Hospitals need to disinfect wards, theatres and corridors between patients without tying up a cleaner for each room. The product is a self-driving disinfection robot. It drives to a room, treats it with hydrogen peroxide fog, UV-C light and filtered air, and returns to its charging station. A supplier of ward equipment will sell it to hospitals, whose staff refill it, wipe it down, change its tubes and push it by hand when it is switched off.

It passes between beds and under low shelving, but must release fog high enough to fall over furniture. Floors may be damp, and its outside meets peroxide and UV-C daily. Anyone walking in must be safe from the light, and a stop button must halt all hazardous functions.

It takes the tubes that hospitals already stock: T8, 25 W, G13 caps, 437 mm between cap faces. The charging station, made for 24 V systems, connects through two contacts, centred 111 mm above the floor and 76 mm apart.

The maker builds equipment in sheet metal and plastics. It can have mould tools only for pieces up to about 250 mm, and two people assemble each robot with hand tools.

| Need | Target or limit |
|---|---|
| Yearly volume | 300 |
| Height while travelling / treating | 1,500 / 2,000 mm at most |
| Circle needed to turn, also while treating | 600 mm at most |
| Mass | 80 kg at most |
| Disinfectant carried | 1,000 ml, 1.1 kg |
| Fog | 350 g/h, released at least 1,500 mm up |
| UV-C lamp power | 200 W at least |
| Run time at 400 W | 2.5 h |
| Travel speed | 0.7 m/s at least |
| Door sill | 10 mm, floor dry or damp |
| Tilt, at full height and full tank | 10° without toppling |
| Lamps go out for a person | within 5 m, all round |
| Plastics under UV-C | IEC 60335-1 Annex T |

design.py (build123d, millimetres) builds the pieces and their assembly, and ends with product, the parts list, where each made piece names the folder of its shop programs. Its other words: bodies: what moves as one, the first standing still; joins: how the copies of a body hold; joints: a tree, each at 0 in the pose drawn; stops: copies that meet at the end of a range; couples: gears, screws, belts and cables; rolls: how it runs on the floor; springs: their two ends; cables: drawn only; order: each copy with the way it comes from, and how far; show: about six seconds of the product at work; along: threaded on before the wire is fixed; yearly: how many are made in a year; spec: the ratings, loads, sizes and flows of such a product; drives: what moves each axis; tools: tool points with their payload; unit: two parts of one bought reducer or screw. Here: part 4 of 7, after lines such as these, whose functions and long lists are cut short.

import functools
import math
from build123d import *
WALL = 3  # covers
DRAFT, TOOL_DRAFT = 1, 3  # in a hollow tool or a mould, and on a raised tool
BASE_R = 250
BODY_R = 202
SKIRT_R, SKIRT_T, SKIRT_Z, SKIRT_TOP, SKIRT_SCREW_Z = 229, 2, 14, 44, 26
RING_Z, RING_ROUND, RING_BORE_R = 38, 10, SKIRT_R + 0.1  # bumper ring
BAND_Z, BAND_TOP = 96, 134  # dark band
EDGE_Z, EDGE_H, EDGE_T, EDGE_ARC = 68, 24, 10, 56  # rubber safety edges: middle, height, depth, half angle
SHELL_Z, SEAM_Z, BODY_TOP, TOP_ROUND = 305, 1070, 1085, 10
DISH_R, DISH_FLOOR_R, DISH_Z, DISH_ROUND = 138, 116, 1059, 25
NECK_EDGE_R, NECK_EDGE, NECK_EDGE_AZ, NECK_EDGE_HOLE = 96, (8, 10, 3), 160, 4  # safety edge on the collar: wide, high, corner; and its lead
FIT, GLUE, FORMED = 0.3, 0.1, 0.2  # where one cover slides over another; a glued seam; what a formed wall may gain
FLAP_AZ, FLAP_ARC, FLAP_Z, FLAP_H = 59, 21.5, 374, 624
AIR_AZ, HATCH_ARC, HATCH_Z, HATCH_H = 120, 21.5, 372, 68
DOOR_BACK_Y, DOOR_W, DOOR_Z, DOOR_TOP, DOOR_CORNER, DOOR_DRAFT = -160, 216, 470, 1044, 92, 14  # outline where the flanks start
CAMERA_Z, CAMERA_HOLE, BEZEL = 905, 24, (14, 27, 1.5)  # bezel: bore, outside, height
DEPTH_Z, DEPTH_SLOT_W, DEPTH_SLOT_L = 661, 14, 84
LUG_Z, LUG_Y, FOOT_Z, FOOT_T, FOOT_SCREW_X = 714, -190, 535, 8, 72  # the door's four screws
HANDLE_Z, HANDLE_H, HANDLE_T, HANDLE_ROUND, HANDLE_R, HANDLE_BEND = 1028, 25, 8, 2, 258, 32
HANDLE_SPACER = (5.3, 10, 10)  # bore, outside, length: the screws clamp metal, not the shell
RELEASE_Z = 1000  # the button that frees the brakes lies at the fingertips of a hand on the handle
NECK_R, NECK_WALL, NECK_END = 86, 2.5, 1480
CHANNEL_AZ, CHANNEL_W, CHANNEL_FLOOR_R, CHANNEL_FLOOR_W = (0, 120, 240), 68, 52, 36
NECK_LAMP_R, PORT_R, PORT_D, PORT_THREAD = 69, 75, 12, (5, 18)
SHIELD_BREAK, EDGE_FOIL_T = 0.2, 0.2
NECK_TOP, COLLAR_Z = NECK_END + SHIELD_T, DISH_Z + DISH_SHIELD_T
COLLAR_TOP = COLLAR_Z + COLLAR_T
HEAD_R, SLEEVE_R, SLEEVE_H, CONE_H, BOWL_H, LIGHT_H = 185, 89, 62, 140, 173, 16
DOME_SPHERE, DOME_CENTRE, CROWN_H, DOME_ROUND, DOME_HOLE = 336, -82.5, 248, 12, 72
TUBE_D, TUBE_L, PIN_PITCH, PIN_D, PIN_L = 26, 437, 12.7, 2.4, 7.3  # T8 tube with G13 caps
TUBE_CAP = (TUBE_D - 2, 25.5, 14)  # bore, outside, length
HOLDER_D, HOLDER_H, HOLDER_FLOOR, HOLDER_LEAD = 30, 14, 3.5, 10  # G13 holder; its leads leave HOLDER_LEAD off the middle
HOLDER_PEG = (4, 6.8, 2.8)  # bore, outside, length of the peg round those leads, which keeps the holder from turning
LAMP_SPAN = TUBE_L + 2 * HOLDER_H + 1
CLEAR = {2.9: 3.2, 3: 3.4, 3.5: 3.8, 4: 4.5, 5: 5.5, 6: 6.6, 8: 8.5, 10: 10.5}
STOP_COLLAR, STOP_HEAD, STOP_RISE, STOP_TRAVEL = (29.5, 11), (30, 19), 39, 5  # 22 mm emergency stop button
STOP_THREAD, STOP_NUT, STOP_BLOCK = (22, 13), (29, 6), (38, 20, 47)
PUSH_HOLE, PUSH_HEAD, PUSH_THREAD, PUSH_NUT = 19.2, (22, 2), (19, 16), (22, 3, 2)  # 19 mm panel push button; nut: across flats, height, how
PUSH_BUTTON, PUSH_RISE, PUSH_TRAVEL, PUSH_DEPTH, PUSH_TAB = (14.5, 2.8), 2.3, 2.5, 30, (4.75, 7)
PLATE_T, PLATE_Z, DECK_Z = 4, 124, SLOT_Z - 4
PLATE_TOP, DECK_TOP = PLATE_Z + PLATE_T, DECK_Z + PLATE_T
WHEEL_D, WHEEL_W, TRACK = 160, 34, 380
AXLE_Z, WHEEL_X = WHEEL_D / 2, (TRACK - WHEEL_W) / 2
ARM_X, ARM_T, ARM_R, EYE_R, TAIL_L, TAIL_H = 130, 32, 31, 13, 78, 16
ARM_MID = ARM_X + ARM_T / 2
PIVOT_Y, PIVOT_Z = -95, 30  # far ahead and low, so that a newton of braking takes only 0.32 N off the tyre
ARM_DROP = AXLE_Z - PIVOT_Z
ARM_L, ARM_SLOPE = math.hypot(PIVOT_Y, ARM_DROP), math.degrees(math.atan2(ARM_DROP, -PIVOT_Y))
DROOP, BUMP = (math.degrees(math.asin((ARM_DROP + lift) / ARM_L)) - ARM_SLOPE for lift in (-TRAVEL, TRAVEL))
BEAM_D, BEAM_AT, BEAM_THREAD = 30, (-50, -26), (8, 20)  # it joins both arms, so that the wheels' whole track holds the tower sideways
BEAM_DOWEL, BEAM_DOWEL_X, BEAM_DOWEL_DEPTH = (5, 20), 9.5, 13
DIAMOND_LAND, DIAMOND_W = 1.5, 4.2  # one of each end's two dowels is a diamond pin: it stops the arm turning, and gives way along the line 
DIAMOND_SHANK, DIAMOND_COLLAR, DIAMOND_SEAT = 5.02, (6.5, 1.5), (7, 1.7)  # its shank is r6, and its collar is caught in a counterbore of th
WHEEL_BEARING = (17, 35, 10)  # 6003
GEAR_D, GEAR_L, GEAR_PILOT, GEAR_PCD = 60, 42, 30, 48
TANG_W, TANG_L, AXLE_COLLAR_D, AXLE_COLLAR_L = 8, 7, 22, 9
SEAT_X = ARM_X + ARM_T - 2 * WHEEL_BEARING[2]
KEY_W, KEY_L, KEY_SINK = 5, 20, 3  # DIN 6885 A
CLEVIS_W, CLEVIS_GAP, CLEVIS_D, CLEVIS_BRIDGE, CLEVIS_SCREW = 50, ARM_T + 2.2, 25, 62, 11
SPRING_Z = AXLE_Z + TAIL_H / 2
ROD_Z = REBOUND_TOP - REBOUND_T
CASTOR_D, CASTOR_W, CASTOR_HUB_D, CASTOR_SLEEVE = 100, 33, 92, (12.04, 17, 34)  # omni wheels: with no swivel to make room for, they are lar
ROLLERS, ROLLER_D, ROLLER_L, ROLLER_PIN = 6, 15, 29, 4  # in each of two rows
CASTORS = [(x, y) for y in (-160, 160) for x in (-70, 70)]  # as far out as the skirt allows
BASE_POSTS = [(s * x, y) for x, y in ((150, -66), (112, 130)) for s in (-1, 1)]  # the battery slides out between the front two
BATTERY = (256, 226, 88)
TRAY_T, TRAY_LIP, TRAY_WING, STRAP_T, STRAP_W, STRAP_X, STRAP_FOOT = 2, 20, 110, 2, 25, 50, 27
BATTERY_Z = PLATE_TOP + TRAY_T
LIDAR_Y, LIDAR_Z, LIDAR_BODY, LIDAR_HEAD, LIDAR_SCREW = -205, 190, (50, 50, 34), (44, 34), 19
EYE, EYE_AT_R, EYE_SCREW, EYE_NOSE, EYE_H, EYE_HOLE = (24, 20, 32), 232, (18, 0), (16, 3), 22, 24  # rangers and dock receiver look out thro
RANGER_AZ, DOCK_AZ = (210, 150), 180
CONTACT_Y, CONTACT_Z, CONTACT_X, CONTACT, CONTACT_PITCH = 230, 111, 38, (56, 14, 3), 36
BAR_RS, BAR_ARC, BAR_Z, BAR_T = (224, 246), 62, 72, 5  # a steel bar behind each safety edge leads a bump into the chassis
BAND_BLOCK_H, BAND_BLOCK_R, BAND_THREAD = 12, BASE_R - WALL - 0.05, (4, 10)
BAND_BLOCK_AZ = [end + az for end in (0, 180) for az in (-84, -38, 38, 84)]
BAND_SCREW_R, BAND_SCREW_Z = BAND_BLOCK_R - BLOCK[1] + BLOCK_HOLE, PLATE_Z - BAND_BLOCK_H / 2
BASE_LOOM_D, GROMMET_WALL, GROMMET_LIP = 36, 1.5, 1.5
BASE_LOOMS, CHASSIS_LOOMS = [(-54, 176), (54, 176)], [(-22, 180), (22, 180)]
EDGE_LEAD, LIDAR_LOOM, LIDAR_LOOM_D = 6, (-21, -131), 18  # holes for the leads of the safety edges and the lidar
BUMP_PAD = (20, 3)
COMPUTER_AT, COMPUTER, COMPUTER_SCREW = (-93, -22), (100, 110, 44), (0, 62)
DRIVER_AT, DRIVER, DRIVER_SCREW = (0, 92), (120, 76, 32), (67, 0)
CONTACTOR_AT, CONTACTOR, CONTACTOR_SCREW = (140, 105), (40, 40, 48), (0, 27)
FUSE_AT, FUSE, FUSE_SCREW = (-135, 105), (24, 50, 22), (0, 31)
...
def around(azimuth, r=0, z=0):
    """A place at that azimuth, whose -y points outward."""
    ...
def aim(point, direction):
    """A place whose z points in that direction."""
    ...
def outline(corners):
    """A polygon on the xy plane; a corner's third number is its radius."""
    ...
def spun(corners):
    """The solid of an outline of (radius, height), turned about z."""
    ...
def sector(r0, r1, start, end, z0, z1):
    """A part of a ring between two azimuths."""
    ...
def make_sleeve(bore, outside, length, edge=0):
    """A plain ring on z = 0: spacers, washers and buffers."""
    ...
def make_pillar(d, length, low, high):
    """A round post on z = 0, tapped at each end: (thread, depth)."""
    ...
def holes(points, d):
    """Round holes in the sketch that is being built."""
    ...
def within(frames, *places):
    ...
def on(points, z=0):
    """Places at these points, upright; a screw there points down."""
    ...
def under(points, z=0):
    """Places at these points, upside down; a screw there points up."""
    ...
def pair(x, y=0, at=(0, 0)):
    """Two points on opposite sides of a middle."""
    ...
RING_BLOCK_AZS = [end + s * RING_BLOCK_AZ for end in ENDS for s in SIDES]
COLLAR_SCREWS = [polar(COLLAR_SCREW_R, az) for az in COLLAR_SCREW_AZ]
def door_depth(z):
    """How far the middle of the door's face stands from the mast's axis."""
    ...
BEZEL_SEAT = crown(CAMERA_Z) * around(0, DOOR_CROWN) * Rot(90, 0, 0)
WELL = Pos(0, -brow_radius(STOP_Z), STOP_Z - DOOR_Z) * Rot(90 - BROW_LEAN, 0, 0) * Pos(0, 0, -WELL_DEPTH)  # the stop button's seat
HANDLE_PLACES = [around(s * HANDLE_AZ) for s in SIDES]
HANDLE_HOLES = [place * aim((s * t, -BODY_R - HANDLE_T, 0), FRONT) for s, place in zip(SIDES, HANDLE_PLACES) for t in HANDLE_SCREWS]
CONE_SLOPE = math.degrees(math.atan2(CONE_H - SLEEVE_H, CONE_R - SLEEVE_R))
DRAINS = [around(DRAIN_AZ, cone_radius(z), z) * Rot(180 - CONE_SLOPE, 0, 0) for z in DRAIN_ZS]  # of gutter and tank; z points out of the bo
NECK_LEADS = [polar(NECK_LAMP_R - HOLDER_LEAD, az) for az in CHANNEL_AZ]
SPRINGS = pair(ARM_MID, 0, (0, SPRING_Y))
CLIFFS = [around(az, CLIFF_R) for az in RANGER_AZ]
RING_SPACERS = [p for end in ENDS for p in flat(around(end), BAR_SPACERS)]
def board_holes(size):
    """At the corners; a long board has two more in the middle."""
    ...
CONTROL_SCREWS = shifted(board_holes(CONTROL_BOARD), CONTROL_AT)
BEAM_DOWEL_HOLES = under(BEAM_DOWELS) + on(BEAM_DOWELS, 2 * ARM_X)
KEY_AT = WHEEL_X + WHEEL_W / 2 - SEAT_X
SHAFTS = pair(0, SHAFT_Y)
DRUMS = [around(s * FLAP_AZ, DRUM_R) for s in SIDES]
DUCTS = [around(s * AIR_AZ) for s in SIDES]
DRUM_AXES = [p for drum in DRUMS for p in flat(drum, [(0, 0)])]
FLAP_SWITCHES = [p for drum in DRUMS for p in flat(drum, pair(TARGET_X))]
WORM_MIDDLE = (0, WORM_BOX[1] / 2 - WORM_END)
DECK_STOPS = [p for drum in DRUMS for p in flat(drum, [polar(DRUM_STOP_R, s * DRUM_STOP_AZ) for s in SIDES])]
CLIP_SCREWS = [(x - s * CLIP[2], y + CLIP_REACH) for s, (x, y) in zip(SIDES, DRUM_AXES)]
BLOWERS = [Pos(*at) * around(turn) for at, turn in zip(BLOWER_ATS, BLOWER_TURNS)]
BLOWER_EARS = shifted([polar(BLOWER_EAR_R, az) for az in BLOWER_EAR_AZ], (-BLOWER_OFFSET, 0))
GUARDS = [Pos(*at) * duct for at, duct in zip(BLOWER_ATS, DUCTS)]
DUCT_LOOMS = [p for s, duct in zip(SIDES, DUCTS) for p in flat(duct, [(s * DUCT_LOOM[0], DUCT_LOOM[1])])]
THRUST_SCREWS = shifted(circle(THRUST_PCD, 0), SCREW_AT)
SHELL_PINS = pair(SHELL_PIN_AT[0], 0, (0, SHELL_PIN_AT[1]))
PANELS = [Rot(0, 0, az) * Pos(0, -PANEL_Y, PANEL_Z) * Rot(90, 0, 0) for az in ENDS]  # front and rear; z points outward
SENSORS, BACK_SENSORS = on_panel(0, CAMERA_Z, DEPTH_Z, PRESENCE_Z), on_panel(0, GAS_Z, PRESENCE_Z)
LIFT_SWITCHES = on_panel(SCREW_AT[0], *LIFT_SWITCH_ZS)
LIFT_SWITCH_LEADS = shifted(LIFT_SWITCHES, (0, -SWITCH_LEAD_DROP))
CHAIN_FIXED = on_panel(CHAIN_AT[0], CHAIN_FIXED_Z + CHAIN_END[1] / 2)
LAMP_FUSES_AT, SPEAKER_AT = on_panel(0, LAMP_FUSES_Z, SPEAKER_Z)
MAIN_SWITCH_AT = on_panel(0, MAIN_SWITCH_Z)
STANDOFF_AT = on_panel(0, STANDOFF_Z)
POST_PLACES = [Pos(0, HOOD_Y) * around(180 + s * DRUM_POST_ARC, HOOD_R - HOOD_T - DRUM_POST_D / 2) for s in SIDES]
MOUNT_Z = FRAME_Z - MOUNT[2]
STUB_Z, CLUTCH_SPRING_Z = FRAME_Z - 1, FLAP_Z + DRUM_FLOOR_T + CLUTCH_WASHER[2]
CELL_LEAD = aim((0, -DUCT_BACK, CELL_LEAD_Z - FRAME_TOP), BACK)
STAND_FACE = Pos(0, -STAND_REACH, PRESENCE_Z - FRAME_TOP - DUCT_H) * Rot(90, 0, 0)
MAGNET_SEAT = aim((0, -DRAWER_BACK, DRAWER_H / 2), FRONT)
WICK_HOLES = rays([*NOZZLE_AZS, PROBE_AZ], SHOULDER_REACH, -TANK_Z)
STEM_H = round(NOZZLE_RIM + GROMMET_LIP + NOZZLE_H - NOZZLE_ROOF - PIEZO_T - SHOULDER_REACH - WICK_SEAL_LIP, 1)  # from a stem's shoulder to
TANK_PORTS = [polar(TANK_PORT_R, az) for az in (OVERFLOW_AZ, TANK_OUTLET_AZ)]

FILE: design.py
# ================================================================ bought parts
HEADS = {"ISO4762": {3: (5.5, 3), 4: (7, 4), 5: (8.5, 5), 6: (10, 6), 8: (13, 8)}, "ISO7380": {3: (5.7, 1.65), 4: (7.6, 2.2), 5: (9.5, 2.75), 10: (17.5, 5.5)},
         "TAPPING": {2.9: (5.5, 2.4), 3.5: (6.6, 2.9)}}


@functools.cache
def make_screw(standard, d, length):
    """The origin is the middle of the face that bears on the work, or of the top face if the head is sunk."""
    r, tip = d / 2, (0.1 * d, 0.8 * d) if standard == "TAPPING" else (0.4 * d, 0.1 * d)
    if standard in HEADS:
        across, top = HEADS[standard][d]
        head = [(r, 0), (across / 2, 0), (across / 2, top, top * (0.1 if standard == "ISO4762" else 0.7)), (0, top)]
    else:
        top = 0
        head = [(r, -0.62 * d), (1.12 * d, 0), (0, 0)] if standard == "ISO10642" else [(r, 0), (0, 0)]
    with BuildPart() as screw:
        add(spun([(0, -length), (tip[0], -length), (r, tip[1] - length), *head]))
        with BuildSketch(Plane.XY.offset(top)):
            if standard == "TAPPING":
                Rectangle(d, d / 4)
                Rectangle(d / 4, d)
            else:
                RegularPolygon(d * (0.45 if standard == "ISO4762" else 0.3), 6)
        extrude(amount=-0.4 * d, mode=Mode.SUBTRACT)
    return screw.part


def make_can(d, z0, z1):
    with BuildPart() as can:
        with Locations((0, 0, z0)):
            Cylinder(d / 2, z1 - z0, align=LOW)
        chamfer(can.edges().filter_by(GeomType.CIRCLE), min(0.8, (z1 - z0) / 10))
    return can.part


def make_case(size, points=(), thread=4, depth=10):
    """A plain case on z = 0, with tapped holes in that face."""
    with BuildPart() as case:
        Box(*size, align=LOW)
        fillet(case.edges().filter_by(Axis.Z), 2)
        if points:
            with Locations(*points):
                Hole(thread / 2, depth)
    return case.part


def make_unit(size, screw, ports=None, fins=0, thread=4):
    """A case on z = 0 with an ear for a screw at two opposite sides."""
    with BuildPart() as unit:
        add(make_case(size))
        with BuildSketch():
            SlotCenterToCenter(2 * sum(screw), EAR_W, rotation=90 if screw[1] else 0)
            holes(pair(*screw), CLEAR[thread])
        extrude(amount=EAR_T)
        if fins:
            with Locations((0, 0, size[2])):
                with GridLocations(size[0] / (fins + 1), 0, fins, 1):
                    Box(5, 2 * size[1], 6, align=HIGH, mode=Mode.SUBTRACT)
        if ports:
            with Locations(*on(ports.values(), size[2] + SOCKET[2])):
                Box(*SOCKET[:2], SOCKET[2] + 7, align=HIGH)
                Cylinder(SOCKET_BORE / 2, SOCKET[2], align=HIGH, mode=Mode.SUBTRACT)
                Box(2, SOCKET[1], SOCKET[2], align=(Align.CENTER, Align.MIN, Align.MAX), mode=Mode.SUBTRACT)
    return unit.part


def make_bearing_ring(size, outer):
    bore, outside, width = size
    split_d = bore + 0.32 * (outside - bore)
    return make_sleeve(split_d + 0.4, outside, width, 0.3) if outer else make_sleeve(bore, split_d, width)


def make_flanged_bush(size):
    """The flange stands on z = 0 and the sleeve runs toward -z."""
    bore, outside, length, flange = size
    r = bore / 2 + 0.02
    with BuildPart() as bush:
        add(spun([(r, 1), (r, 1 - length), (outside / 2 - 0.3, 1 - length), (outside / 2, 1.5 - length), (outside / 2, 0), (flange / 2, 0), (flange / 2, 1)]))
    return bush.part


def make_flanged_runner(size, bore, start):
    """A ball bushes' housing or a lead screw's nut; the flange stands on z = 0 and the body runs toward -z."""
    outside, length, flange, t, pcd = size
    with BuildPart() as runner:
        add(spun([(bore / 2, t), (bore / 2, t - length), (outside / 2 - 0.5, t - length), (outside / 2, t + 0.5 - length), (outside / 2, 0), (flange / 2, 0), (flange / 2, t)]))
        with Locations(*circle(pcd, start)):
            Hole(CLEAR[4] / 2)
    return runner.part


def make_flat_shaft(z0, z1, flat_from):
    """An 8 mm shaft with a flat toward -y."""
    with BuildPart() as shaft:
        add(make_can(JOURNAL_D, z0, z1))
        with Locations((0, -JOURNAL_D / 2, flat_from)):
            Box(JOURNAL_D, 2 * FLAT, z1 - z0, align=LOW, mode=Mode.SUBTRACT)
    return shaft.part


def make_round_gearbox(d, length, boss, boss_h, shaft, pcd, thread, depth):
    """The face that is screwed on lies on z = 0."""
    with BuildPart() as gearbox:
        add(make_can(d, -length, 0))
        Cylinder(boss / 2, boss_h, align=LOW)
        Hole(shaft / 2 + 0.05, 10)
        with Locations(*circle(pcd)):
            Hole(thread / 2, depth)
    return gearbox.part


def make_wheel_gearbox():
    return make_round_gearbox(GEAR_D, GEAR_L, GEAR_PILOT - 0.04, 2, 16, GEAR_PCD, 5, 14)


def make_wheel_output():
    face = SEAT_X - AXLE_COLLAR_L - ARM_X
    with BuildPart() as output:
        add(make_can(16, -9.9, face - 0.2))
        Box(TANG_W - 0.06, 13, face + TANG_L - 0.5, align=LOW)
    return output.part


def make_wheel_hub():
    r, bore = WHEEL_D / 2 - 12, WHEEL_BEARING[0] / 2 + 0.02
    with BuildPart() as hub:
        add(spun([(bore, 0), (20, 0), (20, 12), (r - 5, 12), (r - 5, 0), (r, 0), (r, WHEEL_W), (r - 5, WHEEL_W), (r - 5, WHEEL_W - 12), (20, WHEEL_W - 12), (20, WHEEL_W), (bore, WHEEL_W)]))
        Box(bore + KEY_W - KEY_SINK + 0.3, KEY_W + 0.04, WHEEL_W, align=(Align.MIN, Align.CENTER, Align.MIN), mode=Mode.SUBTRACT)
    return hub.part


def make_tyre():
    r = WHEEL_D / 2
    with BuildPart() as tyre:
        add(spun([(r - 12, 0), (r, 0, 5), (r, WHEEL_W, 5), (r - 12, WHEEL_W)]))
    return tyre.part


def make_key():
    with BuildPart() as key:
        with BuildSketch():
            SlotOverall(KEY_L, KEY_W)
        extrude(amount=KEY_W)
    return key.part


def make_dowel(d, length):
    with BuildPart() as dowel:
        Cylinder(d / 2, length, align=LOW)
        chamfer(dowel.edges().filter_by(GeomType.CIRCLE), d / 10)
    return dowel.part


def make_diamond_pin():
    """Above its collar it is relieved toward +x and -x, and keeps a land toward +y and -y."""
    d, length = BEAM_DOWEL
    land = math.sqrt(d ** 2 - DIAMOND_LAND ** 2) / 2
    tip = land * DIAMOND_W / (DIAMOND_W - DIAMOND_LAND)
    with BuildPart() as pin:
        add(make_dowel(d, length))
        with BuildSketch(Plane.XY.offset(length / 2)):
            Circle(d)
            Polygon((DIAMOND_W / 2, 0), (0, tip), (-DIAMOND_W / 2, 0), (0, -tip), mode=Mode.SUBTRACT)
        extrude(amount=length / 2, mode=Mode.SUBTRACT)
        with Locations((0, 0, length / 2)):
            Cylinder(DIAMOND_SHANK / 2, length / 2 - 1, align=HIGH)
            Cylinder(DIAMOND_COLLAR[0] / 2, DIAMOND_COLLAR[1], align=LOW)
    return pin.part


def make_rubber_pad():
    with BuildPart() as pad:
        Cone(0.42 * BUMP_PAD[0], BUMP_PAD[0] / 2, BUMP_PAD[1], align=HIGH)
    return pad.part


ROLLER_PLACES = [Rot(0, 0, (k + s / 4 + 0.25) * 360 / ROLLERS) * Pos(0, (ROLLER_D - CASTOR_D) / 2, s * CASTOR_W / 4) * Rot(0, 90, 0) for s in SIDES for k in range(ROLLERS)]


def make_castor_wheel():
    """The hub of an omni wheel, about z, with a pocket and a pin for each roller."""
    with BuildPart() as hub:
        Cylinder(CASTOR_HUB_D / 2, CASTOR_W)
        with Locations(*on([(0, 0)], CASTOR_W / 8), *under([(0, 0)], -CASTOR_W / 8)):
            add(make_sleeve(2 * CASTOR_SLEEVE[1], CASTOR_D - 2.5 * ROLLER_D, CASTOR_W), mode=Mode.SUBTRACT)
        with Locations(*ROLLER_PLACES):
            Box(ROLLER_D + 3, ROLLER_D + 1, ROLLER_L + 0.2, mode=Mode.SUBTRACT)
            Cylinder(ROLLER_PIN / 2, ROLLER_L + 6)
        Hole(CASTOR_SLEEVE[1] / 2 + 0.03)
    return hub.part


def make_castor_roller():
    """A barrel that follows the wheel's rim."""
    with BuildPart() as roller:
        with BuildSketch(Plane.XZ):
            with Locations(((ROLLER_D - CASTOR_D) / 2, 0)):
                Circle(CASTOR_D / 2)
            with Locations((ROLLER_PIN / 2 + 0.03, 0)):
                Rectangle(ROLLER_D, ROLLER_L, align=(Align.MIN, Align.CENTER), mode=Mode.INTERSECT)
        revolve(axis=Axis.Z)
    return roller.part


def make_eye():
    """A sensor that stands on its ears and looks toward -y."""
    with BuildPart() as eye:
        add(make_unit(EYE, EYE_SCREW, CHAIN_PORTS, thread=3))
        with Locations(aim((0, -EYE[1] / 2, EYE_H), FRONT)):
            add(make_can(EYE_NOSE[0], -1, EYE_NOSE[1]))
    return eye.part


def make_battery():
    with BuildPart() as battery:
        Box(*BATTERY, align=LOW)
        fillet(battery.edges(), 4)
    return battery.part


def make_lidar():
    with BuildPart() as lidar:
        add(make_case(LIDAR_BODY, square(2 * LIDAR_SCREW), 3))
        add(make_can(LIDAR_HEAD[0], LIDAR_BODY[2] - 2, LIDAR_BODY[2] + LIDAR_HEAD[1]))
    return lidar.part


def make_speaker():
    """The cone looks toward -z."""
    r = SPEAKER_D / 2
    with BuildPart() as speaker:
        with BuildSketch():
            RectangleRounded(SPEAKER_W, SPEAKER_W, 6)
            holes([(0, 0)], SPEAKER_D - 3)
            holes(square(SPEAKER_PITCH), 3.6)
        extrude(amount=EAR_T)
        add(spun([(0, 15), (10, 17), (r - 2, 0), (r, 0), (r, EAR_T), (SPEAKER_MAGNET / 2, 21), (SPEAKER_MAGNET / 2, 35), (0, 35)]))
    return speaker.part


def make_safety_edge():
    inner = [(BASE_R - (BAND_Z - EDGE_Z - z) * tan(DRAFT) + 0.05, z) for z in (-EDGE_H / 2, EDGE_H / 2)]
    section = outline([inner[0], (BASE_R + EDGE_T, -EDGE_H / 2, 4), (BASE_R + EDGE_T, EDGE_H / 2, 4), inner[1]])
    with BuildPart() as edge:
        revolve(Rot(0, 0, -90 - EDGE_ARC) * (Plane.XZ * section), Axis.Z, 2 * EDGE_ARC)
    return edge.part


def make_neck_edge(skin=0.0):
    inner, outer = (NECK_EDGE_R + s * (NECK_EDGE[0] / 2 + skin) for s in SIDES)
    top, corner = (size + skin for size in NECK_EDGE[1:])
    return spun([(inner, 0), (outer, 0), (outer, top, corner), (inner, top, corner)])


def make_edge_foil():
    """Short strips of tape lie across the neck's safety edge and overlap, so it still gives under a finger. They are drawn as one skin."""
    with BuildPart() as foil:
        add(make_neck_edge(EDGE_FOIL_T))
        add(make_neck_edge(), mode=Mode.SUBTRACT)
    return foil.part


def make_guide_shaft():
    return make_pillar(SHAFT_D, SHAFT_L, (8, 20), (8, 20))


def make_lift_gearbox():
    return make_round_gearbox(LIFT_MOTOR[0], LIFT_MOTOR[1], LIFT_BOSS, 2.5, JOURNAL_D, LIFT_PCD, 4, 8)


def make_lead_screw():
    """z = 0 is the shoulder that stands on the thrust bearings."""
    with BuildPart() as screw:
        add(make_can(JOURNAL_D, -SCREW_END, TOP_TOP + 2 - SCREW_Z))
        Box(SCREW_SQUARE[0], SCREW_SQUARE[0], TOP_TOP + 2 + SCREW_SQUARE[1] - SCREW_Z, align=LOW)
        add(make_can(SCREW_D, 0, SCREW_L))
        with Locations((0, -JOURNAL_D / 2, -SCREW_END)):
            Box(JOURNAL_D, 2 * FLAT, 16, align=LOW, mode=Mode.SUBTRACT)
    return screw.part


def make_worm_gearbox():
    with BuildPart() as gearbox:
        with Locations(WORM_MIDDLE):
            Box(*WORM_BOX, align=HIGH)
        fillet(gearbox.edges().filter_by(Axis.Z), 2)
        Cylinder(WORM_BOSS / 2, 2, align=LOW)
        Hole(JOURNAL_D / 2 + 0.05, WORM_SHAFT_IN)
        add(make_can(WORM_THRUST[0] + 1, -WORM_SHAFT_IN - 0.1, WORM_THRUST[1] - WORM_SHAFT_IN + 0.1), mode=Mode.SUBTRACT)
        with Locations(*WORM_SCREWS):
            Hole(2, 6)
    return gearbox.part


def make_worm_shaft():
    with BuildPart() as shaft:
        add(make_flat_shaft(-WORM_SHAFT_IN, WORM_SHAFT_L, 3))
        add(make_can(WORM_THRUST[0], -WORM_SHAFT_IN, WORM_THRUST[1] - WORM_SHAFT_IN))
    return shaft.part


def make_proximity_switch():
    """Its sensing face is z = 0."""
    return make_can(SWITCH_D, 0, SWITCH_L)


def make_thin_nut():
    with BuildPart() as nut:
        with BuildSketch():
            RegularPolygon(7.5, 6)
            holes([(0, 0)], SWITCH_D)
        extrude(amount=SWITCH_NUT_H)
    return nut.part


def make_standoff():
    with BuildPart() as standoff:
        with BuildSketch():
            RegularPolygon(STANDOFF[0] / 2, 6, major_radius=False)
        extrude(amount=STANDOFF[1])
        Cylinder(SHELL_THREAD[0] / 2, STANDOFF_STUD, align=HIGH)
        with Locations((0, 0, STANDOFF[1])):
            Hole(SHELL_THREAD[0] / 2, SHELL_THREAD[1])
    return standoff.part


def make_gland():
    """It stands on z = 0, with its thread toward -z."""
    thread, across, cap = (size / 2 for size in GLAND)
    with BuildPart() as gland:
        add(spun([(0, -GLAND_THREAD), (thread, -GLAND_THREAD), (thread, 5.5), (cap, 5.5), (cap, 16), (thread, GLAND_H), (0, GLAND_H)]))
        with BuildSketch():
            RegularPolygon(across, 6, major_radius=False)
        extrude(amount=3.5)
        Hole(FEED_D / 2)
    return gland.part


def make_feed_clip():
    """A P-clip on z = 0: its screw stands at the origin, and the cable runs along y."""
    width, t, reach = CLIP
    with BuildPart() as clip:
        with BuildSketch(Plane.XZ):
            with Locations((-reach, 0)):
                Rectangle(reach + width / 2, 2 * t, align=Align.MIN)
            with Locations((-reach, FEED_D / 2 + t)):
                Circle(FEED_D / 2 + t)
                Circle(FEED_D / 2, mode=Mode.SUBTRACT)
        extrude(amount=width / 2, both=True)
        Hole(CLEAR[4] / 2)
    return clip.part


def make_main_switch():
    """The case lies behind the panel's inner face, z = 0, and the knob stands out through it."""
    with BuildPart() as switch:
        with Locations(Rot(180, 0, 0)):
            add(make_case(MAIN_SWITCH, pair(0, MAIN_SWITCH_SCREW)))
        Cylinder(STOP_THREAD[0] / 2, 12, align=LOW)
        Box(20, 7, BODY_R - PANEL_Y - 1, align=LOW)
    return switch.part


def sensor_reach(z):
    """From the sensor panel to just behind the door."""
    return round(door_depth(z) - WALL - 1.5 - PANEL_Y - PANEL_T)


def make_camera():
    with BuildPart() as camera:
        add(make_unit(CAMERA, SENSOR_SCREW, thread=3))
        add(make_can(LENS_D, CAMERA[2] - 2, sensor_reach(CAMERA_Z)))
    return camera.part


def make_depth_camera():
    """Its dark window, with three lenses, fills the door's slot."""
    depth = sensor_reach(DEPTH_Z - DEPTH_CAMERA[1] / 2)
    with BuildPart() as camera:
        add(make_unit((*DEPTH_CAMERA, depth), SENSOR_SCREW, thread=3))
        with BuildSketch(Plane.XY.offset(depth)):
            SlotOverall(DEPTH_SLOT_L - 1.5, DEPTH_SLOT_W - 1.5, rotation=90)
        extrude(amount=DEPTH_NOSE)
        with Locations((0, 0, depth + DEPTH_NOSE)):
            with GridLocations(0, DEPTH_LENS[1], 1, 3):
                Hole(DEPTH_LENS[0] / 2, 1)
    return camera.part


LAMP_FUSE_SOCKETS = {name: aim((-x, s * LAMP_FUSES[1] / 2, -LAMP_FUSES[2] / 2), (0, s, 0)) for name, (x, s) in LAMP_FUSE_PORTS.items()}


def make_lamp_fuses():
    """The case lies behind the panel's inner face, z = 0, with its sockets above and below; the fuses stand out through the panel."""
    with BuildPart() as block:
        with Locations(Rot(180, 0, 0)):
            add(make_case(LAMP_FUSES, pair(LAMP_FUSES_SCREW)))
        with GridLocations(FUSE_WINDOW[0] / 3, 0, 3, 1):  # ATO blade fuses
            Box(5, 19, 12, align=LOW)
        with Locations(*LAMP_FUSE_SOCKETS.values()):
            Box(*SOCKET, align=LOW)
            Cylinder(SOCKET_BORE / 2, SOCKET[2], align=LOW, mode=Mode.SUBTRACT)
    return block.part


def make_drawer_switch():
    with BuildPart() as switch:
        add(make_unit(DRAWER_SWITCH, DRAWER_SWITCH_SCREW, {"cell": (0, -2.5)}, thread=3))
        with Locations(aim((0, 0, PLUNGER_Z), FRONT)):
            Cylinder(PLUNGER_D / 2, DRAWER_BACK + 0.5 - DRAWER_SWITCH_R, align=LOW)
    return switch.part


def make_release_body():
    with BuildPart() as body:
        add(make_can(PUSH_HEAD[0], 0, PUSH_HEAD[1]))
        Cylinder(PUSH_THREAD[0] / 2, PUSH_THREAD[1], align=HIGH)
        Cylinder(PUSH_THREAD[0] / 2 - 1, PUSH_DEPTH, align=HIGH)
        with Locations(*on([(0, 0), *pair(PUSH_TAB[0])], -PUSH_DEPTH)):
            Box(0.5, 2.8, PUSH_TAB[1], align=HIGH)
        with Locations((0, 0, PUSH_RISE)):
            Hole(PUSH_BUTTON[0] / 2 + 0.1, PUSH_BUTTON[1] + PUSH_TRAVEL)
    return body.part


def make_release_button():
    with BuildPart() as button:
        with Locations((0, 0, PUSH_RISE)):
            Cylinder(PUSH_BUTTON[0] / 2, PUSH_BUTTON[1], align=HIGH)
        fillet(button.edges().sort_by(Axis.Z)[-1], 0.25)
    return button.part


def make_release_nut():
    with BuildPart() as nut:
        with BuildSketch(Plane.XY.offset(-PUSH_NUT[2])):
            RegularPolygon(PUSH_NUT[0] / 2, 6, major_radius=False)
            holes([(0, 0)], PUSH_THREAD[0] + 0.08)
        extrude(amount=-PUSH_NUT[1])
    return nut.part


def make_stop_body():
    with BuildPart() as body:
        add(make_can(STOP_COLLAR[0], 0, STOP_COLLAR[1]))
        Cylinder(STOP_THREAD[0] / 2, STOP_THREAD[1], align=HIGH)
        with Locations((0, 0, STOP_COLLAR[1])):
            Hole(9.15, STOP_TRAVEL + 3)
    return body.part


def make_stop_head():
    low, stem = STOP_RISE - STOP_HEAD[1], STOP_COLLAR[1] - 3
    with BuildPart() as head:
        add(spun([(0, stem), (9, stem), (9, low), (STOP_HEAD[0] / 2, low, 1.5), (STOP_HEAD[0] / 2, STOP_RISE, 4), (0, STOP_RISE)]))
        with PolarLocations(STOP_HEAD[0] / 2 + 1.5, 12):  # flutes for the fingers
            Hole(2.5)
    return head.part


def make_stop_contacts():
    with BuildPart() as contacts:
        with Locations((0, 0, -STOP_THREAD[1])):
            Box(STOP_COLLAR[0], STOP_COLLAR[0], 6, align=HIGH)
            Box(*STOP_BLOCK[:2], STOP_BLOCK[2] - STOP_THREAD[1], align=HIGH)
    return contacts.part


def make_tube():
    """z = 0 is one cap's face; the pins lie along x."""
    r, cap = TUBE_D / 2, TUBE_CAP[2]
    with BuildPart() as tube:
        add(spun([(0, 0), (r - 1, 0), (r - 1, cap), (r, cap + 4), (r, TUBE_L - cap - 4), (r - 1, TUBE_L - cap), (r - 1, TUBE_L), (0, TUBE_L)]))
        with Locations(*on(pair(PIN_PITCH / 2), TUBE_L / 2)):
            Cylinder(PIN_D / 2, TUBE_L + 2 * PIN_L)
    return tube.part

def make_lamp_holder():
    """A G13 holder: the pins go in along the slot and turn a quarter in the ring, whose springs grip them."""
    with BuildPart() as holder:
        add(make_can(HOLDER_D, 0, HOLDER_H))
        with BuildSketch(Plane.XY.offset(HOLDER_H)):
            Circle((PIN_PITCH + PIN_D) / 2)
            holes([(0, 0)], PIN_PITCH - PIN_D)
            Rectangle(PIN_D + 0.4, HOLDER_D)
        extrude(amount=-PIN_L, mode=Mode.SUBTRACT)
        with Locations((0, 0, HOLDER_H)):
            CounterBoreHole(1.6, 3.5, HOLDER_H - HOLDER_FLOOR)
        with Locations((0, -HOLDER_LEAD, -HOLDER_PEG[2])):
            add(make_sleeve(*HOLDER_PEG))
    return holder.part


def make_fan_frame(size):
    side, depth, pitch, bore = size
    with BuildPart() as frame:
        with BuildSketch():
            RectangleRounded(side, side, 4)
            holes([(0, 0)], bore)
            holes(square(pitch), 4.3)
        extrude(amount=depth)
        with BuildSketch():
            Circle(0.18 * side)
            Rectangle(side - 2, 4)
            Rectangle(4, side - 2)
        extrude(amount=3)
        Cylinder(2, depth / 2, align=LOW)
    return frame.part


def make_fan_rotor(size):
    side, depth, _, bore = size
    middle, height = depth / 2 + 1.5, depth - 4
    with BuildPart() as rotor:
        with Locations(*[Rot(0, 0, k * 360 / 7) * Pos(bore / 4 + 2, 0, middle) * Rot(45, 0, 0) for k in range(7)]):
            Box(bore / 2 - 8, height, 1.2)
        with Locations((0, 0, middle)):
            Cylinder(0.18 * side, height)
        Hole(2.05, depth / 2 + 0.2)
    return rotor.part


def scroll(wall):
    """The plan of a blower's case or, with wall, of the room in it."""
    with BuildSketch() as plan:
        with Locations((-BLOWER_OFFSET, 0)):
            Circle(BLOWER_R - wall)
        with Locations((wall - BLOWER_OFFSET - BLOWER_R, 0)):
            Rectangle(BLOWER_MOUTH[0] - 2 * wall, BLOWER_MOUTH[1] + wall, align=Align.MIN)
    return plan.sketch


def make_blower():
    """It draws through its top, z = 0, and blows toward +y."""
    with BuildPart() as case:
        extrude(scroll(0), amount=-BLOWER_H)
        with BuildSketch():
            for ear in BLOWER_EARS:
                SlotCenterPoint(Vector(ear) * 0.85, ear, LUG_D)
            holes(BLOWER_EARS, CLEAR[4])
        extrude(amount=-LUG_T)
        extrude(Pos(0, 0, -BLOWER_WALL) * scroll(BLOWER_WALL), amount=2 * BLOWER_WALL - BLOWER_H, mode=Mode.SUBTRACT)
        Hole(GUARD[3] / 2, 2 * BLOWER_WALL)
        with Locations((0, 0, -BLOWER_H)):
            Cylinder(2, BLOWER_H / 2, align=LOW)
    return case.part


def make_impeller():
    outside, inside, hub, blades = IMPELLER
    low, height = 2 * BLOWER_WALL - BLOWER_H, BLOWER_H - 4 * BLOWER_WALL
    with BuildPart() as impeller:
        with BuildSketch(Plane.XY.offset(low)):
            with PolarLocations((outside + inside) / 4, blades):
                Rectangle((outside - inside) / 2, 1, rotation=-30)
        extrude(amount=height)
        with Locations((0, 0, low)):
            Cylinder(outside / 2, BLOWER_WALL, align=LOW)
            Cylinder(hub / 2, 0.7 * height, align=LOW)
        with Locations((0, 0, -BLOWER_H)):
            Hole(2.05, BLOWER_H / 2 + 0.2)
    return impeller.part


def make_fan_guard():
    side, t, pitch, bore = GUARD
    with BuildPart() as guard:
        with BuildSketch():
            RectangleRounded(side, side, 4)
            for k in range(3):
                Circle(bore / 2 - 9 * k, mode=Mode.SUBTRACT)
                Circle(bore / 2 - 9 * k - 7)
            Rectangle(side - 1, 2)
            Rectangle(2, side - 1)
            holes(square(pitch), CLEAR[4])
        extrude(amount=t)
    return guard.part


def make_grommet(hole, t, wall=GROMMET_WALL, lip=GROMMET_LIP):
    """It sits in a plate that lies from z = 0 down to -t."""
    r = hole / 2
    with BuildPart() as grommet:
        add(spun([(r - wall, -t - lip), (r + lip, -t - lip), (r + lip, -t), (r, -t), (r, 0), (r + lip, 0), (r + lip, lip), (r - wall, lip)]))
    return grommet.part


def make_oval_grommet(slot):
    """The same for a slot along x in a plate of the frame."""
    with BuildPart() as grommet:
        for z, height, grow in ((0, GROMMET_LIP, GROMMET_LIP), (-FRAME_T, FRAME_T, 0), (-FRAME_T - GROMMET_LIP, GROMMET_LIP, GROMMET_LIP)):
            with BuildSketch(Plane.XY.offset(z)):
                SlotOverall(*[size + 2 * grow for size in slot])
                SlotOverall(*[size - 2 * GROMMET_WALL for size in slot], mode=Mode.SUBTRACT)
            extrude(amount=height)
    return grommet.part


def make_plasma_cell():
    w, d, h = CELL
    with BuildPart() as cell:
        with BuildSketch(Plane.XZ):
            Rectangle(w, h)
            gap = (w - 2 * CELL_FRAME[0]) / (CELL_PLATES + 1)
            with GridLocations(gap, 0, CELL_PLATES + 1, 1):
                Rectangle(gap - 1, h - 2 * CELL_FRAME[1], mode=Mode.SUBTRACT)
        extrude(amount=d / 2, both=True)
        with Locations(*[aim((s * w / 2, 0, k * CELL_SCREW), (s, 0, 0)) for s in SIDES for k in SIDES]):
            Hole(2, 8)
    return cell.part


def make_filter():
    """A pleated pack in its frame."""
    with BuildPart() as pack:
        with BuildSketch():
            Rectangle(*FILTER[:2])
            with GridLocations(9.5, 0, 12, 1):
                Rectangle(6, FILTER[1] - 2 * FILTER_RIM, mode=Mode.SUBTRACT)
        extrude(amount=FILTER[2])
    return pack.part


def make_led_strip():
    with BuildPart() as strip_light:
        add(sector(HEAD_R - WALL - 0.05 - LED_STRIP[0], HEAD_R - WALL - 0.05, -178, 178, 0, LED_STRIP[1]))
    return strip_light.part


DRAIN_GRIP = WALL + FORMED + GUTTER_T + DRAIN_GASKET[2] - DRAIN_SQUEEZE  # from the bowl's outside to a coupling's flange
HOSE_START = Vector(*TANK_PORTS[1], TANK_Z - BARB_DROP)
HOSE_CORNER, HOSE_END = ((DRAINS[1] * Pos(0, 0, -reach)).position for reach in ((HOSE_START.Z - DRAIN_ZS[1]) / cos(CONE_SLOPE), DRAIN_GRIP + DRAIN_FLANGE[1] + 1))
HOSE_WAY = (HOSE_CORNER - HOSE_START).normalized()


def make_drain_coupling(barb):
    """The nose that takes the drain hose's plug stands out over z = 0. The valve in it isn't drawn"""
    r, flange, back = DRAIN_D / 2, DRAIN_FLANGE[0] / 2, -DRAIN_GRIP - DRAIN_FLANGE[1]
    with BuildPart() as coupling:
        add(spun([(0, back), (flange, back), (flange, -DRAIN_GRIP), (r, -DRAIN_GRIP), (r, DRAIN_NOSE - 1), (r - 1, DRAIN_NOSE), (0, DRAIN_NOSE)]))
        if barb:
            add(make_can(BARB[1], back - BARB[2], back + 1))
        Hole(BARB[0] / 2)
    return coupling.part


def make_drain_nut():
    with BuildPart() as nut:
        with BuildSketch():
            RegularPolygon(DRAIN_NUT[0] / 2, 6, major_radius=False)
            holes([(0, 0)], DRAIN_D)
        extrude(amount=DRAIN_NUT[1])
    return nut.part


def make_tank_elbow():
    """Its flange is spin-welded under the tank's floor, z = 0, and its barb points along x."""
    with BuildPart() as elbow:
        Cylinder(WELD_FLANGE[0] / 2, WELD_FLANGE[1], align=HIGH)
        add(make_can(ELBOW_D, -BARB_DROP - ELBOW_D / 2, -1))
        with Locations(aim((0, 0, -BARB_DROP), (1, 0, 0))):
            add(make_can(BARB[1], 0, ELBOW_D / 2 + BARB[2]))
            Cylinder(BARB[0] / 2, 2 * BARB[2], align=LOW, mode=Mode.SUBTRACT)
        Hole(HOSE[0] / 2, BARB_DROP + HOSE[0] / 2)
    return elbow.part


def make_drain_hose():
    """From the tank's elbow to its coupling; the origin is the middle of the neck's top."""
    start = HOSE_START + HOSE_WAY * (ELBOW_D / 2 + 1)
    with BuildPart() as hose:
        with BuildLine() as path:
            FilletPolyline(start, HOSE_CORNER, HOSE_END, radius=HOSE_BEND)
        with BuildSketch(Plane(origin=start, z_dir=HOSE_WAY)):
            Circle(HOSE[1] / 2)
            holes([(0, 0)], HOSE[0])
        sweep(path=path.line)
    return hose.part


def make_level_probe():
    """It sits in a seal of the tank like a nozzle's stem, and reaches to the floor."""
    head, stem, bead, rod = PROBE_HEAD[0] / 2, STEM_D / 2, STEM_BEAD_D / 2, WICK_D / 2
    return spun([(0, -PROBE_L), (rod, -PROBE_L, 2), (rod, -STEM_L), (bead, 2 - STEM_L), (bead, STEM_BEAD_L - STEM_L), (stem, STEM_BEAD_L + STEM_RAMP - STEM_L),
                 (stem, 0), (head, 0), (head, PROBE_HEAD[1], 2), (0, PROBE_HEAD[1])])


def make_cap_seal():
    with BuildPart() as seal:
        Torus(sum(CAP_SEAL) / 2, CAP_SEAL[1] / 2)
    return seal.part

# ================================================================ where the copies stand
def level(z):
    return [Pos(0, 0, z)]


OVER = Rot(0, 180, 0)
MODULES = [Plane((0, 0, AXLE_Z), x_dir=BACK, z_dir=(s, 0, 0)).location for s in SIDES]  # right and left drive; z runs outward
DRIVES = within(MODULES, Pos(0, 0, ARM_X))
PIVOTS = [drive * Pos(PIVOT_Y, -s * ARM_DROP) for s, drive in zip(SIDES, DRIVES)]
BEAM = MODULES[1] * Pos(*BEAM_AT, -ARM_X)
BEAM_PINS = within(within([BEAM], *BEAM_DOWEL_HOLES), Pos(0, 0, -BEAM_DOWEL[1] / 2))
WHEEL_BEARINGS = within(MODULES, *[Pos(0, 0, SEAT_X + k * WHEEL_BEARING[2]) for k in range(2)])
CASTOR_AXLES = [Plane((*at, CASTOR_D / 2), x_dir=BACK, z_dir=(1, 0, 0)).location for at in CASTORS]
CONTACT_FACE = Pos(0, CONTACT_Y, CONTACT_Z) * Rot(90, 180, 0)
LIFT = Pos(*SCREW_AT, FRAME_Z)
ROTOR = Pos(*SCREW_AT) * Rot(0, 0, -45)
THRUST_BEARINGS = [Pos(*SCREW_AT, THRUST_Z + THRUST_FLOOR + k * LIFT_BEARING[2]) for k in range(2)]
WORMS = within(DRUMS, Pos(0, 0, MOUNT_Z))
DRUM_FEET = within(DRUMS, Pos(0, 0, FLAP_Z))
DRUM_TOPS = within(DRUM_FEET, Pos(0, 0, FLAP_H) * OVER)
DRUM_ENDS = [end for ends in zip(DRUM_FEET, DRUM_TOPS) for end in ends]
DRUM_HOLDERS = within(DRUM_ENDS, *on(DRUM_LAMPS, HOLDER_Z))
NECK_HOLDERS = within([*[around(az, NECK_LAMP_R, NECK_Z) for az in CHANNEL_AZ], *[around(az, NECK_LAMP_R, NECK_END) * OVER for az in CHANNEL_AZ]], Rot(0, 0, 180))
DRUM_TUBES = within(DRUM_FEET, *on(DRUM_LAMPS, (FLAP_H - TUBE_L) / 2))
NECK_TUBES = within(NECK_HOLDERS[:3], Pos(0, 0, (LAMP_SPAN - TUBE_L) / 2))
TUBE_CAPS = level(0) + level(TUBE_L - TUBE_CAP[2])
AIR_FANS = within(BLOWERS, Pos(0, 0, FRAME_Z))
DRAWERS = within(DUCTS, Pos(0, 0, DRAWER_Z))
STANDS = [Pos(*polar(STAND_R, s * AIR_AZ), FRAME_TOP + DUCT_H) * around(s * 90) for s in SIDES]
DOOR = Pos(0, 0, DOOR_Z)
RELEASE = around(180, BODY_R, RELEASE_Z) * Rot(90, 0, 0)
FLANGE_TOP, TRAY_TOP, CROWN_Z = NECK_TOP + WALL + FLANGE_T, NECK_TOP + TANK_Z, NECK_TOP + CROWN_H
TRAY_Z = TRAY_TOP - TANK_TRAY_T
FOG_BOARD_PLACE = Pos(0, 0, TRAY_Z - BOARD_SPACER) * Rot(180, 0, 0)
*STEMS, PROBE = within(within(level(TRAY_TOP), *WICK_HOLES), Pos(0, 0, WICK_SEAL_LIP) * Rot(0, 0, 180))
DISCS = within(STEMS, Pos(0, 0, STEM_H))
COUPLINGS = within(level(NECK_TOP), *DRAINS)
TARGET_TOP = FLAP_Z + FLAP_H + HEADS["TAPPING"][3.5][1]
PENNY = (6.4, 25, 1.5)  # washer: bore, outside, thickness

AT = {
    "Chassis plate": level(PLATE_Z), "Base deck": level(DECK_Z), "Base post": on(BASE_POSTS, PLATE_TOP),
    "Castor fork": on(CASTORS, CASTOR_D / 2), "Castor pin": within(CASTOR_AXLES, Pos(0, 0, -CLEVIS_W / 2)), "Castor sleeve": within(CASTOR_AXLES, Pos(0, 0, -CASTOR_SLEEVE[2] / 2)),
    "Castor wheel": CASTOR_AXLES, "Castor roller": within(CASTOR_AXLES, *ROLLER_PLACES),
    "Swing arm": DRIVES[1:], "Mirrored swing arm": DRIVES[:1], "Cross beam": [BEAM], "Beam dowel": BEAM_PINS[::2], "Beam diamond pin": BEAM_PINS[1::2],
    "Wheel gearbox": DRIVES, "Wheel motor": DRIVES, "Wheel brake": DRIVES, "Wheel encoder": DRIVES, "Wheel gearbox shaft": DRIVES,
    "Pivot bush": within(PIVOTS, OVER, Pos(0, 0, ARM_T)),
    "Wheel bearing outer ring": WHEEL_BEARINGS, "Wheel bearing inner ring": WHEEL_BEARINGS,
    "Bearing retainer": within(DRIVES, Pos(0, 0, ARM_T)), "Wheel spacer": within(DRIVES, Pos(0, 0, ARM_T)),
    "Wheel axle": within(MODULES, Pos(0, 0, SEAT_X)),
    "Wheel key": within(MODULES, Pos(WHEEL_BEARING[0] / 2 - KEY_SINK, 0, SEAT_X + KEY_AT) * Rot(0, 90, 0)),
    "Wheel hub": within(MODULES, Pos(0, 0, WHEEL_X)), "Tyre": within(MODULES, Pos(0, 0, WHEEL_X)), "Wheel washer": within(MODULES, Pos(0, 0, WHEEL_X + WHEEL_W)),
    "Clevis": on(pair(ARM_MID, 0, (0, PIVOT_Y)), PIVOT_Z), "Pivot pin": within(PIVOTS, Pos(0, 0, (ARM_T - CLEVIS_W) / 2)),
    "Suspension spring": on(SPRINGS, SPRING_Z), "Spring rod": on(SPRINGS, ROD_Z), "Rebound buffer": on(SPRINGS, ROD_Z), "Rebound washer": under(SPRINGS, ROD_Z),
    "Bump pad": on(pair(ARM_MID, 0, (0, PIVOT_Y + ARM_L * cos(ARM_SLOPE + BUMP))), PLATE_Z),
    "Battery tray": level(PLATE_TOP), "Battery": level(BATTERY_Z), "Battery strap": on(pair(STRAP_X), BATTERY_Z),
    "Lidar bracket": level(PLATE_TOP), "Lidar": on([(0, LIDAR_Y)], LIDAR_Z), "Scan wall": level(DECK_TOP),
    "Rear ranger": [around(az, EYE_AT_R, PLATE_TOP) for az in RANGER_AZ], "Dock receiver": [around(DOCK_AZ, EYE_AT_R, PLATE_TOP)], "Cliff sensor": within(CLIFFS, Pos(0, 0, PLATE_TOP)),
    "Contact block": [CONTACT_FACE], "Charging contact": within([CONTACT_FACE], *on(pair(CONTACT_X))),
    "Computer": on([COMPUTER_AT], DECK_TOP), "Servo driver": on([DRIVER_AT], DECK_TOP), "Contactor": on([CONTACTOR_AT], DECK_TOP),
    "Fuse holder": on([FUSE_AT], DECK_TOP), "Bus block": on([BUS_AT], DECK_TOP), "Charge diode": on([DIODE_AT], PLATE_TOP),
    "Control board": on([CONTROL_AT], DECK_TOP + BOARD_SPACER), "Board spacer": on(CONTROL_SCREWS, DECK_TOP) + under(board_holes(FOG_BOARD), TRAY_Z),
    "Band block": [around(az, BAND_SCREW_R, PLATE_Z - BAND_BLOCK_H) for az in BAND_BLOCK_AZ],
    "Ring block": [Rot(0, 0, az - 90) * Rot(90, 0, 0) for az in RING_BLOCK_AZS], "Bumper bar": [around(az, 0, BAR_Z) for az in ENDS],
    "Loom grommet": on(CHASSIS_LOOMS, PLATE_TOP) + on(BASE_LOOMS, DECK_TOP), "Lidar grommet": on([LIDAR_LOOM], DECK_TOP), "Frame grommet": on(DUCT_LOOMS, FRAME_TOP),
    "Panel grommet": within(PANELS[:1], *on(LIFT_SWITCH_LEADS, PANEL_T)), "Duct grommet": within(DUCTS, Pos(0, 0, FRAME_TOP) * CELL_LEAD),
    "Rear grommet": [Pos(*at, z) * Rot(0, 0, 90) for z in (FRAME_TOP, TOP_TOP) for at in REAR_LOOMS], "Front grommet": [Pos(0, FRONT_LOOM_Y, z) for z in (FRAME_TOP, TOP_TOP)],
    "Panel bush": within(PANELS[:1], *under(SENSORS)) + within(PANELS[1:], *under(BACK_SENSORS)) + within(STANDS, STAND_FACE * Pos(0, 0, -PANEL_T) * OVER),
    "Lead bush": under(NECK_LEADS, CARRIAGE_Z) + on(NECK_LEADS, FLANGE_TOP), "Loom bush": on([CHAIN_AT], FLANGE_TOP),
    "Ring spacer": on(RING_SPACERS, BAR_Z + BAR_T),
    "Skirt": level(SKIRT_Z), "Bumper ring": level(RING_Z), "Safety edge": [around(az, 0, EDGE_Z) for az in ENDS],
    "Dark band": level(BAND_Z + GLUE), "Rear band": level(BAND_Z + GLUE), "Base shell": level(BAND_TOP), "Rear base shell": level(BAND_TOP),

    "Frame spacer": on(SPACERS, DECK_TOP), "Frame deck": level(FRAME_Z), "Frame post": on(POSTS, FRAME_TOP), "Top plate": level(TOP_Z),
    "Sensor panel": PANELS[:1], "Ballast panel": PANELS[1:],
    "Guide shaft": on(SHAFTS, FRAME_TOP - SHAFT_SINK), "Stop sleeve": on(SHAFTS, FRAME_TOP), "Lift buffer": on(SHAFTS, FRAME_TOP + STOP_SLEEVE_L) + on(SHAFTS, BUSH_TOP),
    "Lift gearbox": [LIFT], "Lift motor": [LIFT], "Lift encoder": [LIFT], "Lift gearbox shaft": within([ROTOR], Pos(0, 0, FRAME_Z)),
    "Coupling": within([ROTOR], Pos(0, 0, COUPLING_Z)), "Lead screw": within([ROTOR], Pos(0, 0, SCREW_Z)), "Lead nut": under([SCREW_AT], CARRIAGE_Z),
    "Thrust spacer": on(THRUST_SCREWS, FRAME_TOP), "Thrust block": on([SCREW_AT], THRUST_Z), "Thrust cap": on([SCREW_AT], SCREW_Z),
    "Thrust bearing outer ring": THRUST_BEARINGS, "Thrust bearing inner ring": THRUST_BEARINGS, "Lead screw bush": on([SCREW_AT], TOP_TOP),
    "Carriage": level(CARRIAGE_Z), "Bush housing": on(SHAFTS, NECK_Z),
    "Ball bush": within(on(SHAFTS, BUSH_TOP), Pos(0, 0, -BALL_BUSH[1]), Pos(0, 0, BALL_BUSH[1] - HOUSING[1]) * OVER),
    "Chain end": [*within(PANELS[:1], *under(CHAIN_FIXED)), *under([CHAIN_AT], CARRIAGE_Z)],
    "Lift switch": within(PANELS[:1], *on(LIFT_SWITCHES, LIFT_SWITCH_Y - PANEL_Y)), "Proximity switch": on(FLAP_SWITCHES, TARGET_TOP + SWITCH_GAP),
    "Switch nut": [*within(PANELS[:1], *under(LIFT_SWITCHES)), *on(FLAP_SWITCHES, TOP_TOP)],
    "Ballast fuse block": within(PANELS[1:], Pos(*LAMP_FUSES_AT)), "Main switch": within(PANELS[1:], *on(MAIN_SWITCH_AT)), "Speaker": within(PANELS[1:], *under([SPEAKER_AT], PANEL_T + EAR_T)),
    **{name: within(PANELS[:1], Pos(*at, PANEL_T)) for name, at in zip(("Camera", "Depth camera", "Front presence sensor"), SENSORS)},
    **{name: within(PANELS[1:], Pos(*at, PANEL_T)) for name, at in zip(("Gas sensor", "Rear presence sensor"), BACK_SENSORS)},
    "Gas sensor seal": within(PANELS[1:], Pos(*BACK_SENSORS[0], PANEL_T + GAS_SENSOR[2])),

    "Flap motor mount": WORMS, "Flap gearbox": WORMS, "Flap gearbox shaft": WORMS, "Flap motor": within(WORMS, aim((0, WORM_BOX[1] - WORM_END, -WORM_BOX[2] / 2), BACK)),
    "Drum bush": on(DRUM_AXES, FRAME_TOP) + under(DRUM_AXES, TOP_Z),
    "Flap": [around(s * FLAP_AZ, 0, FLAP_Z) for s in SIDES], "Drum floor": DRUM_ENDS, "Drum hood": within(DRUM_ENDS, Pos(0, HOOD_Y, DRUM_FLOOR_T + GLUE)),
    "Drum post": within(within(DRUM_ENDS, *POST_PLACES), Pos(0, 0, DRUM_FLOOR_T)),
    "Lamp ledge": within(DRUM_ENDS, Pos(0, 0, LEDGE_Z)), "Ledge shield": within(DRUM_ENDS, Pos(0, 0, LEDGE_Z + LEDGE_T)), "Drum reflector": within(DRUM_FEET, Pos(0, 0, HOLDER_Z)),
    "Drive stub": within(DRUMS, Pos(0, 0, STUB_Z)), "Cable stub": within(DRUM_TOPS, OVER),
    "Clutch lining": within(DRUM_FEET, Pos(0, 0, -LINING[2])), "Clutch washer": within(DRUM_FEET, Pos(0, 0, DRUM_FLOOR_T)),
    "Clutch spring": on(DRUM_AXES, CLUTCH_SPRING_Z), "Clutch cap": on(DRUM_AXES, CLUTCH_SPRING_Z + CLUTCH_FITTED),
    "Drum stop pin": [foot * Pos(s * DRUM_STOP_R, 0, DRUM_STOP_SINK) * OVER for s, foot in zip(SIDES, DRUM_FEET)], "Deck stop pin": on(DECK_STOPS, FRAME_Z),

    "Ballast": [*within(DRUM_FEET, Pos(BALLAST_X, BALLAST_Y + BALLAST[2] / 2, FLAP_H / 2) * Rot(90, 0, 0)),
                around(NECK_BALLAST_AZ, CHANNEL_FLOOR_R - NECK_WALL, NECK_Z + LAMP_SPAN / 2) * Rot(90, 180, 0)],
    "Feed gland": within(DRUM_FEET, Pos(FEED_X, BALLAST_Y, LEDGE_Z + LEDGE_T)),
    "Clip spacer": on(CLIP_SCREWS, TOP_TOP), "Feed clip": [Pos(*at, TOP_TOP + CLIP_SPACER) * around(az) for at, az in zip(CLIP_SCREWS, ENDS)],
    "Drum lamp holder": DRUM_HOLDERS, "Drum UV lamp": DRUM_TUBES, "Drum tube cap": within(DRUM_TUBES, *TUBE_CAPS),

    "Air fan": AIR_FANS, "Air fan rotor": AIR_FANS, "Fan guard": within(GUARDS, Pos(0, 0, FRAME_TOP)), "Right outlet duct": level(FRAME_Z), "Left outlet duct": level(FRAME_Z),
    "Air duct": within(DUCTS, Pos(0, 0, FRAME_TOP)), "Drawer seat": within(DUCTS, Pos(0, 0, FRAME_TOP)),
    "Plasma cell": within(DUCTS, Pos(0, -CELL_R, CELL_Z)), "Filter drawer": DRAWERS, "Filter": within(DRAWERS, Pos(0, -FILTER_R, DRAWER_WALL + FILTER_BEAD[2])),
    "Drawer magnet": within(DRAWERS, MAGNET_SEAT * Pos(0, 0, -0.2)),
    "Drawer switch": within(DUCTS, Pos(0, -DRAWER_SWITCH_R, FRAME_TOP)), "Radar stand": STANDS, "Side presence sensor": within(STANDS, STAND_FACE),

    "Front shell": level(SHELL_Z), "Rear shell": level(SHELL_Z), "Shell standoff": within(PANELS[:1], *on(STANDOFF_AT, PANEL_T)),
    "Shell block": [Pos(*SHELL_PINS[0], TOP_TOP + SHELL_BLOCK[2]) * OVER, Pos(*SHELL_PINS[1], TOP_TOP)], "Shell pin": on(SHELL_PINS, TOP_Z),
    "Top cover": level(SEAM_Z), "Dish shield": level(DISH_Z), "Collar": level(COLLAR_Z), "Collar spacer": on(COLLAR_SCREWS, TOP_TOP),
    "Neck safety edge": level(COLLAR_TOP), "Edge foil": level(COLLAR_TOP),
    "Handle": level(HANDLE_Z), "Handle block": [HANDLE_PLACES[0] * Pos(0, 0, HANDLE_Z) * OVER, HANDLE_PLACES[1] * Pos(0, 0, HANDLE_Z)],
    "Handle spacer": within(within(level(HANDLE_Z), *HANDLE_HOLES), Pos(0, 0, -HANDLE_T - HANDLE_SPACER[2])),
    "Door": [DOOR], "Brow": [DOOR], "Camera bezel": [DOOR * BEZEL_SEAT * Pos(0, 0, FORMED + GLUE / 2)], "Door foot": [DOOR], "Door lug": [Pos(0, 0, LUG_Z) * OVER, Pos(0, 0, LUG_Z)],
    "Emergency stop body": [DOOR * WELL], "Emergency stop head": [DOOR * WELL], "Emergency stop contacts": [DOOR * WELL],
    "Emergency stop nut": [DOOR * WELL * Pos(0, 0, -WALL - STOP_NUT[1])],
    "Brake release body": [RELEASE], "Brake release button": [RELEASE], "Brake release nut": [RELEASE * Pos(0, 0, PUSH_NUT[2] - WALL - FIT) * Rot(0, 0, 30)],

    "Neck": level(NECK_Z), "Neck reflector": [around(az, 0, NECK_Z + 0.5) for az in CHANNEL_AZ],
    "Neck lamp holder": NECK_HOLDERS, "Neck UV lamp": NECK_TUBES, "Neck tube cap": within(NECK_TUBES, *TUBE_CAPS),
